Fixture builders and welders need to hold parts down on a jig plate, then lift them straight out again after each cycle. They need a hand-worked vertical acting toggle clamp: handle upright when closed, locked without help, and the arm thrown clear when open. It must stay open when left alone. It replaces clamps on plates that are already drilled, and works among oil and weld spatter. Side shake in the arm must be adjustable in service, and worn pivots renewable without scrapping the frame.

The user supplies the M10 clamping screw. The maker is a small workholding firm. It assembles by hand with an arbor press, and can pay for one set of tools per shape but no assembly automation.

| Target | Value |
|---|---|
| Upward load held at the furthest screw position | 4,400 N, no lasting bend |
| Furthest screw position, ahead of the base | at least 45 mm |
| Screw adjustment along the arm | at least 30 mm |
| Fixing (existing plates) | four M8 screws, 30 mm along the arm by 45 mm across |
| Footprint on the plate | at most 60 x 75 mm |
| Closed arm's underside above the plate (existing screws) | 50 ± 0.5 mm |
| Closed length and height | at most 145 and 240 mm |
| Mass | at most 1.4 kg |
| Arm opening | at least 90° |
| Handle travel | at most 80° |
| Clamping force from a 200 N push | at least 800 N |
| Life | 500,000 cycles at 0 to 70 °C |
| Volume | 5,000 a year |
| Works cost | at most €35 |

**Design reasoning**

### What the overhang does to the pivots

X runs rearward from the handle's pivot B and Z up from the plate, in millimetres.

The arm turns at A (26, 54). The handle turns on the base at B (0, 33) and carries two links at C (0, 97). The links press on the arm at D (1.3, 71). The furthest screw stands at x = -81, which is 54 ahead of the feet and 107 ahead of A.

- Moment about A: 4,400 × 0.107 = 471 N m.
- The links' line passes 23.8 from A, so they carry 471 / 0.0238 = 19.8 kN. The closed stop relieves this slightly, so it is the safe figure.
- A carries about 15.4 kN.
- Tipping about the base's rear edge, each front mounting screw pulls 4,400 × 108 / 42 / 2 = 5.7 kN.

These forces inside the clamp, far larger than the load on the work, decide most of what follows.

### Choices that the forces settle

| Choice | Rejected | Chosen |
|---|---|---|
| Place of A | x = 15: links carry 4,400 × 96 / 12.8 = 33 kN | x = 26: 19.8 kN |
| Plane of the links | outside the cheeks: pin D bends at no less than 9,900 × 7.6 / 96.4 = 780 MPa | in the cheeks' own planes: 9,900 × 2.6 / 96.4 = 267 MPa |
| Lock past dead centre | 5°: the screw gives back about 1.8 mm of squeeze | 1.9°: about 0.2 mm |
| Frame | milled from a block of 71 x 65 x 67.5: 2.4 kg of steel | two formed halves of 5 mm strip |
| Arm | milled from a bar of 130 x 41 x 20: 0.84 kg for a piece of about a quarter of a kilogram | cast near to shape |

The cost limit weighs against both milled options.

With the links in the cheeks' planes, one gap of 10 and one plate thickness of 5 serve throughout. A hollow in the top of each cheek lets the links' feet come down. The fork of the handle straddles both, with a gap of 21.4 over a width of 20.

### Locking without losing the squeeze

At dead centre B, D and C lie in line. The handle goes 1.9° further, until a land on the fork's bridge meets the rear edges of the links. Work pushing up then drives the linkage harder onto that stop. The stop takes about 19.8 × 2.2 / 14.0 = 3.1 kN on two lands of 4 x 5, or 78 MPa.

Half a degree would put D only 0.3 off the line, too close to the summed play of the pivots.

The handle swings back 72° and the arm rises 101°. Each leg then lands on a spring pin that stands out of the cheeks. Wave washers between legs and cheeks at B add drag so that the idle clamp stays put.

### Pivots that turn hard on hard and come apart

B, C and D are 10 in diameter: 19,800 / (2 × 77.6) = 128 MPa in double shear. A is 8, at 155 MPa.

Rivets at B and C would be cheap, but they clamp the fork and must be drilled out. I use shouldered bolts instead. The nut pulls its washer onto the shoulder, so the fork stays free. A knurl keys each bolt to the handle, and the bolt turns in a hardened bush.

The same collared bush spaces the cheeks at B and the links at C. Pins A and D have a thicker middle pressed into the arm, which cannot pass the bores at either side.

### An arm narrow where it can be

An arm 20 wide all along would weigh 0.16 kg more and widen everything that straddles it, which takes up most of the slack in the mass limit. So only the slotted head is 20 wide; the rest is a web of 9.8. The slot is 10.3 wide and 34 between end centres.

The worst section is at D: 4,400 × 82.3 = 362 N m on I of about 27,900 mm⁴, 19.5 from the neutral line, gives about 255 MPa.

Two front lobes of the cheeks flank the closed arm with 0.1 a side. An M6 bolt under the arm is meant to draw them together as they wear.

### Materials and processes at 5,000 a year

| Piece | Material | Process | What it asks of the shape |
|---|---|---|---|
| Base halves | 16MnCr5 | blank, form left or right, drill, case harden, grind seats | one thickness, inner bend radius 3, holes near the bend drilled after forming |
| Links | 16MnCr5 | blank, drill, case harden, grind | plain outline, no punched hole as a fit |
| Arm | 42CrMo4 | investment cast with its slot, mill web, drill, harden and temper | rounded edges, 0.5 of stock a side on the web |
| Lever | C45 | drop forge solid, mill the gap, harden and temper | 5° of draft, a gap open to a side cutter |
| Bushes, pins | 16MnCr5 | turn, case harden, grind | lead-in chamfers |
| Pivot bolts | 16MnCr5 | cold head, roll thread and knurl, harden, grind | radii under head and shoulder |
| Grip | TPU | injection mould | tapered socket |

One blank serves both base halves, and one design of bush serves two pivots, which suits the tooling limit.

Bought: the 5 x 30 spring pin, two wave washers 0.5 thick (thinner than DIN 137 lists for M10), an M6 x 25 guide bolt with locking patch, its thin nut, and two M6 washers and lock nuts.

### Putting it together at an arbor press

1. Press a cheek bush into each base half and a spacer bush into the far one.
2. Press both pins into the arm. Slip on one link, press in the other spacer bush, then press on the second link.
3. Enter pin A in the far half and press on the near half, with both feet on a flat plate.
4. Drive in the stop pin.
5. Lower the fork over the cheeks and slide in the wave washers.
6. Support the legs with shims, press in the pivot bolts and fit their nuts. Set the guide bolt.
7. Push on the grip. The pivots are greased as they go together.

### Against the brief

| Target | Verdict |
|---|---|
| 4,400 N without lasting bend | not shown, as the feet's estimated peak passes yield; to be tested once they are changed, see below |
| Screw reach | met, 54 mm ahead of the feet and 48.5 ahead of the cheeks' front lobes |
| Adjustment, M10 screw | met, 34 mm in a 10.3 slot |
| Fixing | met, four holes of 8.5 on 30 x 45 |
| Footprint | met, 54 x 65 mm |
| Underside at 50 ± 0.5 | 50 nominal; spread to be tested, as play along the links grows 107 / 23.8 = 4.5 times at the screw |
| Length, height | met, 129.5 and 215 mm |
| Mass | met, 1.2 kg |
| Arm opening | met, 101° |
| Handle travel | met, 72° |
| 800 N from a 200 N push | to be tested; 5° before the stop the ratio is (140 / 4.9) × (27 / 107) = 7, before friction |
| Stays open | to be tested; on a level plate the weight holds it open; upside down, estimated drag is 0.7 N m against 0.5 of weight |
| Side shake adjustable | guide bolt provided; the pull it needs to spring the 5 mm cheeks in by 0.1 a side is to be worked out |
| Pivots renewable | to be tested; bolts press out, but pin A needs the base halves pressed apart, and pin D the links |
| Life, temperature, spatter | to be tested, after a fatigue sum for the pivot bolts |
| 5,000 a year | not shown; the processes suit it, but the hours of hand assembly are not yet counted |
| €35 | not costed; strip frame, cast slot, shared blank and bushes, and standard fasteners serve it |

Two weak spots remain. The pivot bolts bend at 9,900 × 3.95 / 96.4 = 406 MPa at the bush's mouth, and at 650 MPa if the load settles at mid-plate. Thinner legs would shorten that span but bear harder on the bolts, so this stays open: if the bolts fall short over 500,000 cycles, they, their bushes and the eyes around them must grow.

The feet are the other. I estimate a local peak of 940 MPa at the edge of the front screws' heads, above the core's yield of about 850. Before release the feet need thicker strip, or stiff plates under the screw heads, and a new sum that stays below yield. The load test must then show that the foot itself stays flat.

design.py (build123d, millimetres) builds the pieces and their assembly, and ends with product, the parts list, where each made piece names the folder of its shop programs. Its other words: bodies: what moves as one, the first standing still; joins: how the copies of a body hold; joints: a tree, each at 0 in the pose drawn; holds_by: the pair that keeps a setting, or hand, or load; stops: copies that meet at the end of a range; loops: pins that close a linkage; order: each copy with the way it comes from, and how far; show: about six seconds of the product at work; stands: false if it is held, hung or bolted down; mounted: what a wall, door or bench holds; carries: the load of its use; yearly: how many are made in a year; spec: the ratings, loads, sizes and flows of such a product.

FILE: design.py
"""Heavy-duty vertical toggle clamp with flanged base and slotted arm, 4,400 N, drawn closed."""
from math import acos, asin, cos, degrees, radians, sin

from build123d import *


# Pivots, as (x, z)
A = Vector(26, 54)  # arm in base
B = Vector(0, 33)  # lever on base
C = Vector(0, 97)  # links in lever
D = Vector(1.3, 71)  # links on arm, behind the line B-C: 2 degrees of the lever past dead centre
OPEN = 72  # swing of the lever
TAIL_BORE, TAIL_SEAT = 8, 12  # pin and bushes at A
BORE, SPACER_SEAT = 10, 14  # at B, C and D, which carry the toggle's 20 kN
PLAY, TIGHT = 0.06, 0.03  # running and press fits; a bush closes by 0.02 as it is pressed in
PIVOT_L = 19.8  # pins and spacer bushes
COLLAR_D = 17
RIM, RIM_LAND, RIM_SINK = 0.4, 0.2, 0.7  # countersunk rim of a cheek bush, shut in by the arm
LEAD, BREAK, ROOT_R = 0.6, 0.3, 0.3  # lead-in of pressed ends, broken edges, roots of shoulders
SINK = 0.4  # mouth of a seat, clear of that root
SIDE_PLAY = 0.2  # of the arm, taken up at the guide bolt

# Base halves and links
SHEET, GAP, BEND_R = 5, 10, 3
CHEEK_Y = GAP / 2 + SHEET
BASE_L, BASE_W, FOOT_R = 54, 65, 6
MOUNT_D, MOUNT_X, MOUNT_Y = 8.5, 30, 45  # takes four M8 screws
TAIL_R = 12.5
LOBE, DIP = (-22.5, 57.5, 10), (-0.5, 65, -13)  # x, z, radius
KINK_R, FRONT_KINK, REAR_KINK = 10, 37, 19
GUIDE, GUIDE_HOLE = Vector(-18, 44.5), 6.6
STOP, STOP_D, STOP_L = Vector(19.5, 27), 5, 30  # a stock length that lets the M8 heads pass
BUSH_L = SHEET - RIM_SINK + RIM + RIM_LAND  # flush outside
CHEEK_SEATS = [(A, TAIL_SEAT, RIM_SINK), (B, SPACER_SEAT, SINK)]
LINK_TOP_R, LINK_FOOT_R = 10, 11
LINK_OUTLINE = [(D.X, D.Y, LINK_FOOT_R), (C.X, C.Y, LINK_TOP_R)]

# Arm
ARM_Z, ARM_H, HEAD_W, NECK_R = 50, 24, 20, 4
SLOT_X, SLOT_L, SLOT_W = -64, 34, 10.3  # takes an M10 clamping screw
WEB = GAP - SIDE_PLAY
NECK_X = -38.5  # where the milled sides run out
HUMP_R, RISE_X, DROP_X, BLEND_R = 11.5, -38, -8, 20
CAST_R, WEB_STOCK = 1.2, 0.5
ENTRY_W, ENTRY_H = 0.7, 2.5  # bevels that lead the web in between the lobes
ARM_SEATS = [(A, TAIL_BORE), (D, BORE)]  # of the two pins

# Lever; its outline is that of the forging's parting plane
DRAFT, FORGE_R = 5, 1.5
SHOULDER_Z, SHOULDER_R = 113, 5
LEVER_OUTLINE = [
    (B.X, B.Y, 11),  # lower eye
    (14, 77.5, -3), (16.5, 85.5, 4),  # step under the bridge
    (27.5, SHOULDER_Z - 3, 3),  # shoulder
    (C.X, C.Y, 11.5),  # upper eye
    (87, 66, 100),  # swell of the legs
]
FORK_Y, CROWN_R = 18.5, 5
LEVER_PLAN = [(-15, 17), (0, FORK_Y), (12, 17.3), (32, 4)]  # crowned legs, tapered bridge
WAVE_D, WAVE_BORE, WAVE_T, WAVE_GAP = 20, 10.5, 0.5, 0.7  # a wave washer inside each leg at B
FORK_GAP = 2 * (CHEEK_Y + WAVE_GAP)
SPOT_D, SPOT_Y = 14, 17
TANG_X, TANG_W, TANG_T = 20, 20.5, 14

# Closed stop: a land of the fork's bridge lies on the rear flanks of the links
FLANK = (C - D).normalized().rotate(Axis.Z, degrees(asin((LINK_FOOT_R - LINK_TOP_R) / (C - D).length)))
HEEL = D + FLANK.rotate(Axis.Z, -90) * LINK_FOOT_R + FLANK * 10
BRIDGE = [Vector(9, 119), HEEL + FLANK * 4, HEEL, HEEL + Vector(0, -6).rotate(Axis.Z, 15)]
# Open stop: a shallow seat in the back of each leg lands on the stop pin
STOP_SEAT = B + (STOP - B).rotate(Axis.Z, OPEN) + Vector((SPOT_D - STOP_D) / 2, 0)

# Grip: z, width, thickness, corner radius
GRIP_ROWS = [(128.5, 28, 20, 7.5), (173, 31.5, 23, 10), (200, 29.5, 21, 10)]
GRIP_Z, HEIGHT, GRIP_EDGE = GRIP_ROWS[0][0], 215, 2
GRIP_TIGHT, GRIP_SPARE = 1, 2  # the socket is narrower and deeper than the tang
VENT_ROWS, VENT_R = [(GRIP_Z, -9), (205, -8)], 2  # z and offset of a flute that lets its air out
# Tang in the grip: z, size under the root's; a bead of the grip snaps into its waist
TANG_ROWS, TIP_R = [(GRIP_Z, 0), (195, 1.5), (200, 2.8), (202, 1.6), (208, 2)], 4
PANEL_Z, PANEL_L, PANEL_W, PANEL_DEEP = 147.5, 24, 8, 0.25

# Pivot bolts and M6 fasteners
BOLT_HEAD_D, BOLT_HEAD_H, BOLT_HEAD_R = 11.5, 2.5, 1
THREAD, PITCH = 6, 1
BLANK_R = (THREAD - 0.65 * PITCH) / 2  # before the thread is rolled
SHANK_D, SHANK_L = BORE - PLAY, 2 * SPOT_Y  # fills both eyes; the nut draws its washer onto the shoulder
KNURL_D, KNURL_L = BORE + 0.1, 6  # a straight knurl, drawn plain, keys the bolt to the near eye
BOLT_L = 45
THREAD_L = BOLT_L - SHANK_L - PITCH
HEX_AF, WASHER_T, GUIDE_L, THIN_NUT = 10, 1.6, 25, 3

UP = (Align.CENTER, Align.CENTER, Align.MIN)


def tangents(circles):
    """Straight runs of an outline that goes anticlockwise round circles (x, y, r); r < 0 is a hollow."""
    runs = []
    for (x0, y0, r0), (x1, y1, r1) in zip(circles, circles[1:] + circles[:1]):
        span = Vector(x1 - x0, y1 - y0)
        out = span.normalized().rotate(Axis.Z, -degrees(acos((r0 - r1) / span.length)))
        runs.append((Vector(x0, y0) + out * r0, Vector(x1, y1) + out * r1))
    return runs


def outline(circles):
    runs = tangents(circles)
    with BuildSketch(mode=Mode.PRIVATE) as sketch:
        with BuildLine():
            for (start, end), (onward, _) in zip(runs, runs[1:] + runs[:1]):
                Line(start, end)
                TangentArc(end, onward, tangent=end - start)
        make_face()
    return sketch.sketch


def cheek_outline(bottom):
    """A base half laid flat, from the foot's edge at bottom up to its two lobes."""
    x = BASE_L / 2
    return [(FOOT_R - x, bottom + FOOT_R, FOOT_R), (x - FOOT_R, bottom + FOOT_R, FOOT_R),
            (x + KINK_R, REAR_KINK, -KINK_R), (A.X, A.Y, TAIL_R), DIP, LOBE, (-x - KINK_R, FRONT_KINK, -KINK_R)]


def make_base_far():
    with BuildPart() as base:
        with BuildSketch(Plane.YZ) as angle:
            Polygon((GAP / 2, 0), (BASE_W / 2, 0), (BASE_W / 2, SHEET), (CHEEK_Y, SHEET),
                    (CHEEK_Y, C.Y), (GAP / 2, C.Y), align=None)
            fillet(angle.vertices().sort_by_distance((CHEEK_Y, SHEET))[0], BEND_R)
            fillet(angle.vertices().sort_by_distance((GAP / 2, 0))[0], BEND_R + SHEET)
        extrude(amount=BASE_L, both=True)
        with BuildSketch(Plane.XZ):
            add(outline(cheek_outline(-2 * FOOT_R)))
            for place, d in (GUIDE, GUIDE_HOLE), (STOP, STOP_D):
                with Locations(place):
                    Circle(d / 2, mode=Mode.SUBTRACT)
        extrude(amount=-BASE_W, mode=Mode.INTERSECT)
        fillet(base.edges().filter_by(Axis.Z).group_by(Axis.Y)[-1], FOOT_R)
        with Locations((0, MOUNT_Y / 2)), GridLocations(MOUNT_X, 0, 2, 1):
            Hole(MOUNT_D / 2)
        for place, d, sink in CHEEK_SEATS:
            with Locations(across(place, GAP / 2)):
                CounterSinkHole(d / 2, d / 2 + sink, counter_sink_angle=90)
    return base.part


def make_base_near():
    return mirror(make_base_far(), Plane.XZ)


def make_link():
    with BuildPart() as link:
        with BuildSketch():
            add(outline(LINK_OUTLINE))
        extrude(amount=SHEET)
        with Locations(C):
            Hole(SPACER_SEAT / 2)
        chamfer(link.edges(Select.LAST).filter_by(GeomType.CIRCLE), SINK)
        with Locations(D):
            Hole(BORE / 2)
    return link.part


def arm_casting():
    top, front = ARM_Z + ARM_H, SLOT_X - SLOT_L
    with BuildPart() as casting:
        with BuildSketch() as plan:
            with Locations((SLOT_X, 0)):
                SlotCenterToCenter(SLOT_L, HEAD_W)
                Rectangle(A.X + 2 * TAIL_R - SLOT_X, WEB + 2 * WEB_STOCK, align=(Align.MIN, Align.CENTER))
            fillet(plan.vertices().group_by(Axis.X)[-2], NECK_R)
        extrude(amount=C.Y)
        with BuildSketch(Plane.XZ):
            add(outline([(front, ARM_Z + ARM_H / 2, ARM_H / 2), (DROP_X, ARM_Z - BLEND_R, -BLEND_R),
                         (A.X, A.Y, TAIL_R), (D.X, D.Y, HUMP_R), (RISE_X, top + BLEND_R, -BLEND_R)]))
        extrude(amount=HEAD_W, both=True, mode=Mode.INTERSECT)
        fillet(casting.edges().filter_by(Axis.X).filter_by_position(Axis.X, SLOT_X - 1, SLOT_X + 1), CAST_R)
        with BuildSketch(), Locations((SLOT_X, 0)):
            SlotCenterToCenter(SLOT_L, SLOT_W)
        extrude(amount=C.Y, mode=Mode.SUBTRACT)
        with BuildSketch(Plane.YZ.offset(DROP_X)):  # entry bevels
            with Locations((WEB / 2, ARM_Z)):
                Polygon((-2 * ENTRY_W, -ENTRY_H), (ENTRY_W, -ENTRY_H), (ENTRY_W, 2 * ENTRY_H), align=None)
            mirror(about=Plane.YZ)
        extrude(amount=LOBE[0] - LOBE[2] - DROP_X, mode=Mode.SUBTRACT)
    return casting.part


def make_arm():
    with BuildPart() as arm:
        add(arm_casting())
        with BuildSketch(), Locations((NECK_X, 0)), GridLocations(0, WEB + HEAD_W, 1, 2):  # milled sides of the web
            RectangleRounded(A.X + 2 * TAIL_R - NECK_X, HEAD_W, NECK_R, align=(Align.MIN, Align.CENTER))
        extrude(amount=C.Y, mode=Mode.SUBTRACT)
        for place, d in ARM_SEATS:
            with Locations(across(place)):
                Hole(d / 2)
    return arm.part


def tang(under=0, longer=0):
    """The tapered part of the lever that carries the grip."""
    with BuildPart() as taper:
        *rows, (tip, tip_less) = TANG_ROWS
        for z, less in *rows, (tip + longer, tip_less):
            with BuildSketch(Plane((TANG_X, 0, z))):
                SlotOverall(TANG_W - less - under, TANG_T - less - under)
        loft(ruled=True)
        fillet(taper.edges().group_by(Axis.Z)[-1], TIP_R)
    return taper.part


def lever_forging():
    with BuildPart() as forging:
        with BuildSketch(Plane.XZ):
            add(outline(LEVER_OUTLINE))
        extrude(amount=FORK_Y + 1, taper=DRAFT)
        with BuildSketch() as plan:
            Polygon(*[(x, -y) for x, y in LEVER_PLAN], *LEVER_PLAN[::-1], align=None)
            fillet(plan.vertices().sort_by(Axis.X)[2:-2], CROWN_R)
        extrude(amount=GRIP_Z, mode=Mode.INTERSECT)
        side = [e for f in forging.faces() if f.normal_at().Y < -0.5 for e in f.edges()]
        fillet([e for e in side if side.count(e) == 1], FORGE_R)
        mirror(about=Plane.XZ)
        with BuildSketch(Plane((TANG_X, 0, GRIP_Z))):
            SlotOverall(TANG_W, TANG_T)
        extrude(amount=SHOULDER_Z - 2 * FORGE_R - GRIP_Z)
        fillet(forging.edges(Select.NEW), SHOULDER_R)
        add(tang())
    return forging.part


def make_lever():
    with BuildPart() as lever:
        add(lever_forging())
        with BuildSketch(Plane.XZ):  # gap of the fork
            Polygon(*BRIDGE, (BRIDGE[-1].X, 0), (-BASE_L, 0), (-BASE_L, BRIDGE[0].Y), align=None)
        extrude(amount=FORK_GAP / 2, both=True, mode=Mode.SUBTRACT)
        with Locations(Plane.XZ), Locations(STOP_SEAT):
            Hole(SPOT_D / 2)
        with Locations(Plane.XZ.offset(SPOT_Y), Plane.XZ.offset(-SPOT_Y - SHEET)), Locations(B, C):
            Cylinder(SPOT_D / 2, SHEET, align=UP, mode=Mode.SUBTRACT)
        with Locations(Plane.XZ.offset(SPOT_Y)), Locations(B, C):
            CounterSinkHole(BORE / 2, BORE / 2 + ROOT_R, counter_sink_angle=90)
    return lever.part


def make_grip():
    (z0, _, t0, _), (z1, _, t1, _), (z2, *crown) = GRIP_ROWS
    with BuildPart() as grip:
        for z, *section in GRIP_ROWS:
            with BuildSketch(Plane((TANG_X, 0, z))):
                RectangleRounded(*section)
        loft(ruled=True)
        fillet(grip.edges().group_by(Axis.Z)[0], GRIP_EDGE)
        for angle in map(radians, range(0, 90, 17)):  # dome
            with BuildSketch(Plane((TANG_X, 0, z2 + (HEIGHT - z2) * sin(angle)))):
                RectangleRounded(*(size * cos(angle) for size in crown))
        loft()
        add(tang(GRIP_TIGHT, GRIP_SPARE), mode=Mode.SUBTRACT)
        for z, x in VENT_ROWS:
            with BuildSketch(Plane((TANG_X + x, 0, z))):
                Circle(VENT_R)
        loft(mode=Mode.SUBTRACT)
        flank = Plane((TANG_X, -t0 / 2, z0), x_dir=(1, 0, 0), z_dir=(0, z0 - z1, (t0 - t1) / 2))
        with BuildSketch(flank), Locations((0, PANEL_Z - z0)):  # sunk panel
            SlotOverall(PANEL_L, PANEL_W, rotation=90)
        extrude(amount=PANEL_DEEP, both=True, mode=Mode.SUBTRACT)
    return grip.part


def led_in(d, length, lead=LEAD, depth=BREAK):
    """A cylinder with a lead-in at each end."""
    with BuildPart() as rod:
        Cylinder(d / 2, length)
        side = rod.faces().filter_by(GeomType.CYLINDER)[0]
        chamfer(side.edges().filter_by(GeomType.CIRCLE), lead, depth, reference=side)
    return rod.part


def pin(d):
    """Its ends run in bores of d. Its middle is pressed into the arm, and is too large to pass those bores."""
    with BuildPart() as rod:
        add(led_in(d - PLAY, PIVOT_L, BREAK))
        add(led_in(d + TIGHT, WEB, BREAK, (TIGHT + PLAY) / 2))
    return rod.part


def make_pivot_pin():
    return pin(TAIL_BORE)


def make_link_pin():
    return pin(BORE)


def make_cheek_bush():
    r, end = (TAIL_SEAT + TIGHT) / 2, BUSH_L / 2
    with BuildPart() as bush:
        with BuildSketch(Plane.XZ):
            Polygon((TAIL_BORE / 2, -end), (r + RIM, -end), (r + RIM, RIM_LAND - end), (r, RIM + RIM_LAND - end),
                    (r, end - LEAD), (r - BREAK, end), (TAIL_BORE / 2, end), align=None)
        revolve(axis=Axis.Z)
    return bush.part


def make_spacer_bush():
    with BuildPart() as bush:  # its ends are pressed into the plates
        add(led_in(SPACER_SEAT + TIGHT, PIVOT_L))
        Cylinder(COLLAR_D / 2, GAP)
        fillet(bush.edges(Select.NEW), ROOT_R)
        Hole(BORE / 2)
    return bush.part


def make_pivot_bolt():
    with BuildPart() as bolt:
        with BuildSketch(Plane.XZ) as half:
            Polygon((0, -BOLT_L), (THREAD / 2, -BOLT_L), (THREAD / 2, THREAD_L - BOLT_L), (BLANK_R, THREAD_L - BOLT_L),
                    (BLANK_R, -SHANK_L), (SHANK_D / 2, -SHANK_L), (SHANK_D / 2, -KNURL_L), (KNURL_D / 2, -KNURL_L),
                    (KNURL_D / 2, 0), (BOLT_HEAD_D / 2, 0), (BOLT_HEAD_D / 2, BOLT_HEAD_H), (0, BOLT_HEAD_H), align=None)
            fillet(half.vertices().sort_by_distance((BOLT_HEAD_D / 2, BOLT_HEAD_H))[0], BOLT_HEAD_R)
            for corner in (KNURL_D / 2, 0), (SHANK_D / 2, -SHANK_L), (BLANK_R, -SHANK_L):
                fillet(half.vertices().sort_by_distance(corner)[0], ROOT_R)
            chamfer(half.vertices().sort_by_distance((THREAD / 2, -BOLT_L))[0], LEAD)
        revolve(axis=Axis.Z)
    return bolt.part


def hexagon(height):
    with BuildPart() as head:
        Cylinder(HEX_AF / 2 + 1, height, align=UP)
        chamfer(head.edges().filter_by(GeomType.CIRCLE), 0.9)
        with BuildSketch():
            RegularPolygon(HEX_AF / 2, 6, major_radius=False)
        extrude(amount=height, mode=Mode.INTERSECT)
    return head.part


def make_guide_bolt():
    with BuildPart() as bolt:  # ISO 4017; a DIN 267-28 locking patch on its thread keeps the setting
        add(hexagon(4))
        Cylinder(THREAD / 2, GUIDE_L, align=(Align.CENTER, Align.CENTER, Align.MAX))
    return bolt.part


def make_lock_nut():
    with BuildPart() as nut:  # ISO 7040
        add(hexagon(5.2))
        Cylinder(4.5, 7, align=UP)
        Hole(THREAD / 2)
    return nut.part


def make_guide_nut():
    with BuildPart() as nut:  # ISO 4035; it and the bolt's tip stand clear of the M8 screw below
        add(hexagon(THIN_NUT))
        Hole(THREAD / 2)
    return nut.part


def make_wave_washer():
    with BuildPart() as washer:
        Cylinder(WAVE_D / 2, WAVE_T, align=UP)
        Hole(WAVE_BORE / 2)
    return washer.part


def make_washer():
    with BuildPart() as washer:  # ISO 7089
        Cylinder(6, WASHER_T, align=UP)
        Hole(3.2)
    return washer.part


def make_stop_pin():
    with BuildPart() as tube:  # ISO 8752, as fitted
        add(led_in(STOP_D, STOP_L, lead=1))
        Hole(STOP_D / 2 - 1)
        Box(0.4, STOP_D, STOP_L, align=(Align.CENTER, Align.MAX, Align.CENTER), mode=Mode.SUBTRACT)
    return tube.part


def across(place, y=0):
    """On a pivot at y, with the piece's z toward the near side."""
    return Location((place.X, y, place.Y), (90, 0, 0))


def xyz(place):
    return [place.X, 0, place.Y]


if __name__ == "__main__":
    link, bolt, bush, spacer = make_link(), make_pivot_bolt(), make_cheek_bush(), make_spacer_bush()
    nut, washer, wave = make_lock_nut(), make_washer(), make_wave_washer()
    far, near = Rot(180, 0, 0), Rot(0, 0, 0)
    assembly = Compound(children=[
        Location() * make_base_far(),  # Base far-1
        Location() * make_base_near(),  # Base near-1
        Location() * make_arm(),  # Arm-1
        Location() * make_lever(),  # Lever-1
        Location() * make_grip(),  # Grip-1
        *[across(Vector(), y) * link for y in (CHEEK_Y, -GAP / 2)],  # Link
        *[across(A) * side * Pos(Z=CHEEK_Y - BUSH_L / 2) * bush for side in (far, near)],  # Cheek bush
        across(A) * make_pivot_pin(),  # Pivot pin-1
        across(D) * make_link_pin(),  # Link pin-1
        *[across(B) * side * Pos(Z=CHEEK_Y) * wave for side in (far, near)],  # Wave washer
        *[across(p) * spacer for p in (B, C)],  # Spacer bush
        *[across(p, -SPOT_Y) * bolt for p in (B, C)],  # Pivot bolt
        *[across(p, SPOT_Y) * far * washer for p in (B, C)],  # Washer
        *[across(p, SPOT_Y + WASHER_T) * far * nut for p in (B, C)],  # Lock nut
        across(GUIDE, CHEEK_Y) * far * make_guide_nut(),  # Guide nut-1
        across(GUIDE, -CHEEK_Y) * Rot(0, 0, -10) * make_guide_bolt(),  # Guide bolt-1
        across(STOP) * make_stop_pin(),  # Stop pin-1
    ])

NEAR, FAR = [0, -1, 0], [0, 1, 0]
CASE_STEEL = "case-hardening steel 16MnCr5"
HOLDING = 4400  # newtons, at the front end of the slot
product = {
    "name": "Heavy-duty vertical toggle clamp",
    "yearly": 5000,
    "pieces": {
        "Base far": {"folder": "base_far", "material": CASE_STEEL, "finish": "blackened steel"},
        "Base near": {"folder": "base_near", "material": CASE_STEEL, "finish": "blackened steel"},
        "Arm": {"folder": "arm", "material": "alloy steel 42CrMo4", "finish": "blackened steel"},
        "Lever": {"folder": "lever", "material": "steel C45", "finish": "blackened steel"},
        "Grip": {"folder": "grip", "material": "TPU", "finish": "#e02e28 plastic"},
        "Link": {"folder": "link", "material": CASE_STEEL, "finish": "blackened steel"},
        "Cheek bush": {"folder": "cheek_bush", "material": CASE_STEEL, "finish": "blackened steel"},
        "Spacer bush": {"folder": "spacer_bush", "material": CASE_STEEL, "finish": "blackened steel"},
        "Pivot pin": {"folder": "pivot_pin", "material": CASE_STEEL, "finish": "blackened steel"},
        "Link pin": {"folder": "link_pin", "material": CASE_STEEL, "finish": "blackened steel"},
        "Pivot bolt": {"folder": "pivot_bolt", "material": CASE_STEEL, "finish": "blackened steel",
                       "threads": [{"male": True, "d": THREAD, "pitch": PITCH,
                                    "from": [0, 0, -BOLT_L], "to": [0, 0, THREAD_L - BOLT_L]}]},
        "Washer": {"bought": "ISO7089 M6"},
        "Lock nut": {"bought": "ISO7040 M6"},
        "Wave washer": {"bought": "DIN137 M10", "finish": "blackened steel"},
        "Guide bolt": {"bought": "ISO4017 M6x25 with nylon locking patch", "finish": "zinc steel"},
        "Guide nut": {"bought": "ISO4035 M6"},
        "Stop pin": {"bought": "slotted spring pin ISO 8752 5x30", "material": "spring steel",
                     "finish": "blackened steel", "grams": 2.8},
    },
    "bodies": {
        "base": ["Base far-1", "Base near-1", "Cheek bush-1", "Cheek bush-2", "Spacer bush-1", "Wave washer-1",
                 "Wave washer-2", "Guide bolt-1", "Guide nut-1", "Stop pin-1"],
        "lever": ["Lever-1", "Grip-1", "Pivot bolt-1", "Pivot bolt-2", "Washer-1", "Washer-2",
                  "Lock nut-1", "Lock nut-2"],
        "links": ["Link-1", "Link-2", "Spacer bush-2"],
        "arm": ["Arm-1", "Pivot pin-1", "Link pin-1"],
    },
    "joins": [
        # The stop pin grips by its own spring and is drawn closed to its holes
        *[[inner, half, "press"] for inner in ("Spacer bush-1", "Stop pin-1") for half in ("Base far-1", "Base near-1")],
        ["Cheek bush-1", "Base far-1", "press"], ["Cheek bush-2", "Base near-1", "press"],
        ["Spacer bush-2", "Link-1", "press"], ["Spacer bush-2", "Link-2", "press"],
        ["Pivot pin-1", "Arm-1", "press"], ["Link pin-1", "Arm-1", "press"],
        ["Pivot bolt-1", "Lever-1", "press"], ["Pivot bolt-2", "Lever-1", "press"],
        ["Grip-1", "Lever-1", "press"], ["Grip-1", "Lever-1", "snap"],
    ],
    "joints": [  # all four pivots are greased at assembly
        # Under load the stop past centre holds the handle. Idle, the two wave washers drag with about 0.7 N m,
        # against 0.1 N m of weight when closed and 0.5 when open
        {"name": "handle", "type": "hinge", "on": "base", "moves": "lever", "at": xyz(B), "axis": FAR,
         "range": [0, OPEN], "holds_by": ["Wave washer-1", "Lever-1"]},
        {"name": "lift", "type": "hinge", "on": "base", "moves": "arm", "at": xyz(A), "axis": FAR},
        {"name": "toggle", "type": "hinge", "on": "lever", "moves": "links", "at": xyz(C), "axis": FAR},
    ],
    "loops": [{"between": ["links", "arm"], "at": xyz(D), "axis": FAR}],
    "stops": [{"joint": "handle", "at": 0, "between": ["Lever-1", "Link-1"]},
              {"joint": "handle", "at": OPEN, "between": ["Lever-1", "Stop pin-1"]}],
    "order": [
        {"put": ["Base far-1"]},
        {"put": ["Cheek bush-1", "Spacer bush-1"], "from": NEAR, "travel": 25},
        {"group": "linked arm", "steps": [
            {"put": ["Arm-1"]},
            {"put": ["Pivot pin-1", "Link pin-1"], "from": NEAR, "travel": 25},
            {"put": ["Link-1"], "from": FAR, "travel": 25},
            {"put": ["Spacer bush-2"], "from": NEAR, "travel": 25},
            {"put": ["Link-2"], "from": NEAR, "travel": 25}]},
        {"put": ["@linked arm"], "from": NEAR, "travel": 30},
        {"group": "near half", "steps": [
            {"put": ["Base near-1"]},
            {"put": ["Cheek bush-2"], "from": FAR, "travel": 25}]},
        {"put": ["@near half"], "from": NEAR, "travel": 25},
        {"put": ["Stop pin-1"], "from": NEAR, "travel": 55},
        {"put": ["Lever-1"], "from": [0, 0, 1], "travel": 90},
        {"put": ["Wave washer-1", "Wave washer-2"], "from": [-1, 0, 0], "travel": 45},
        {"put": ["Pivot bolt-1", "Pivot bolt-2", "Guide bolt-1"], "from": NEAR, "travel": 60},
        {"put": ["Washer-1", "Washer-2"], "from": FAR, "travel": 25},
        {"put": ["Lock nut-1", "Lock nut-2", "Guide nut-1"], "from": FAR, "travel": 25},
        {"put": ["Grip-1"], "from": [0, 0, 1], "travel": 85},
    ],
    "show": [{"move": {"handle": OPEN}, "seconds": 2.5}, {"move": {"handle": 10}, "seconds": 2},
             {"move": {"handle": 0}, "seconds": 1.5}],
    "stands": False,
    "mounted": ["Base far-1", "Base near-1"],
    # The work loads the arm only when closed, through a clamping screw that is sold separately
    "carries": [{"on": ["Arm-1"], "newtons": HOLDING, "way": [0, 0, 1]}],
    "spec": {
        "size": [129.5, BASE_W, HEIGHT], "grams": 1200,
        "loads": [{"on": "Arm-1", "newtons": HOLDING, "way": [0, 0, 1], "at": [SLOT_X - SLOT_L / 2, 0, ARM_Z]}],
        "work": [{"drive": "handle", "by": "hand", "out": "lift", "travel": 100}],
        "mates": [["Base far-1", f"holes {MOUNT_X}"], ["Base near-1", f"holes {MOUNT_X}"], ["Arm-1", f"slot {SLOT_W}"]],
    },
}
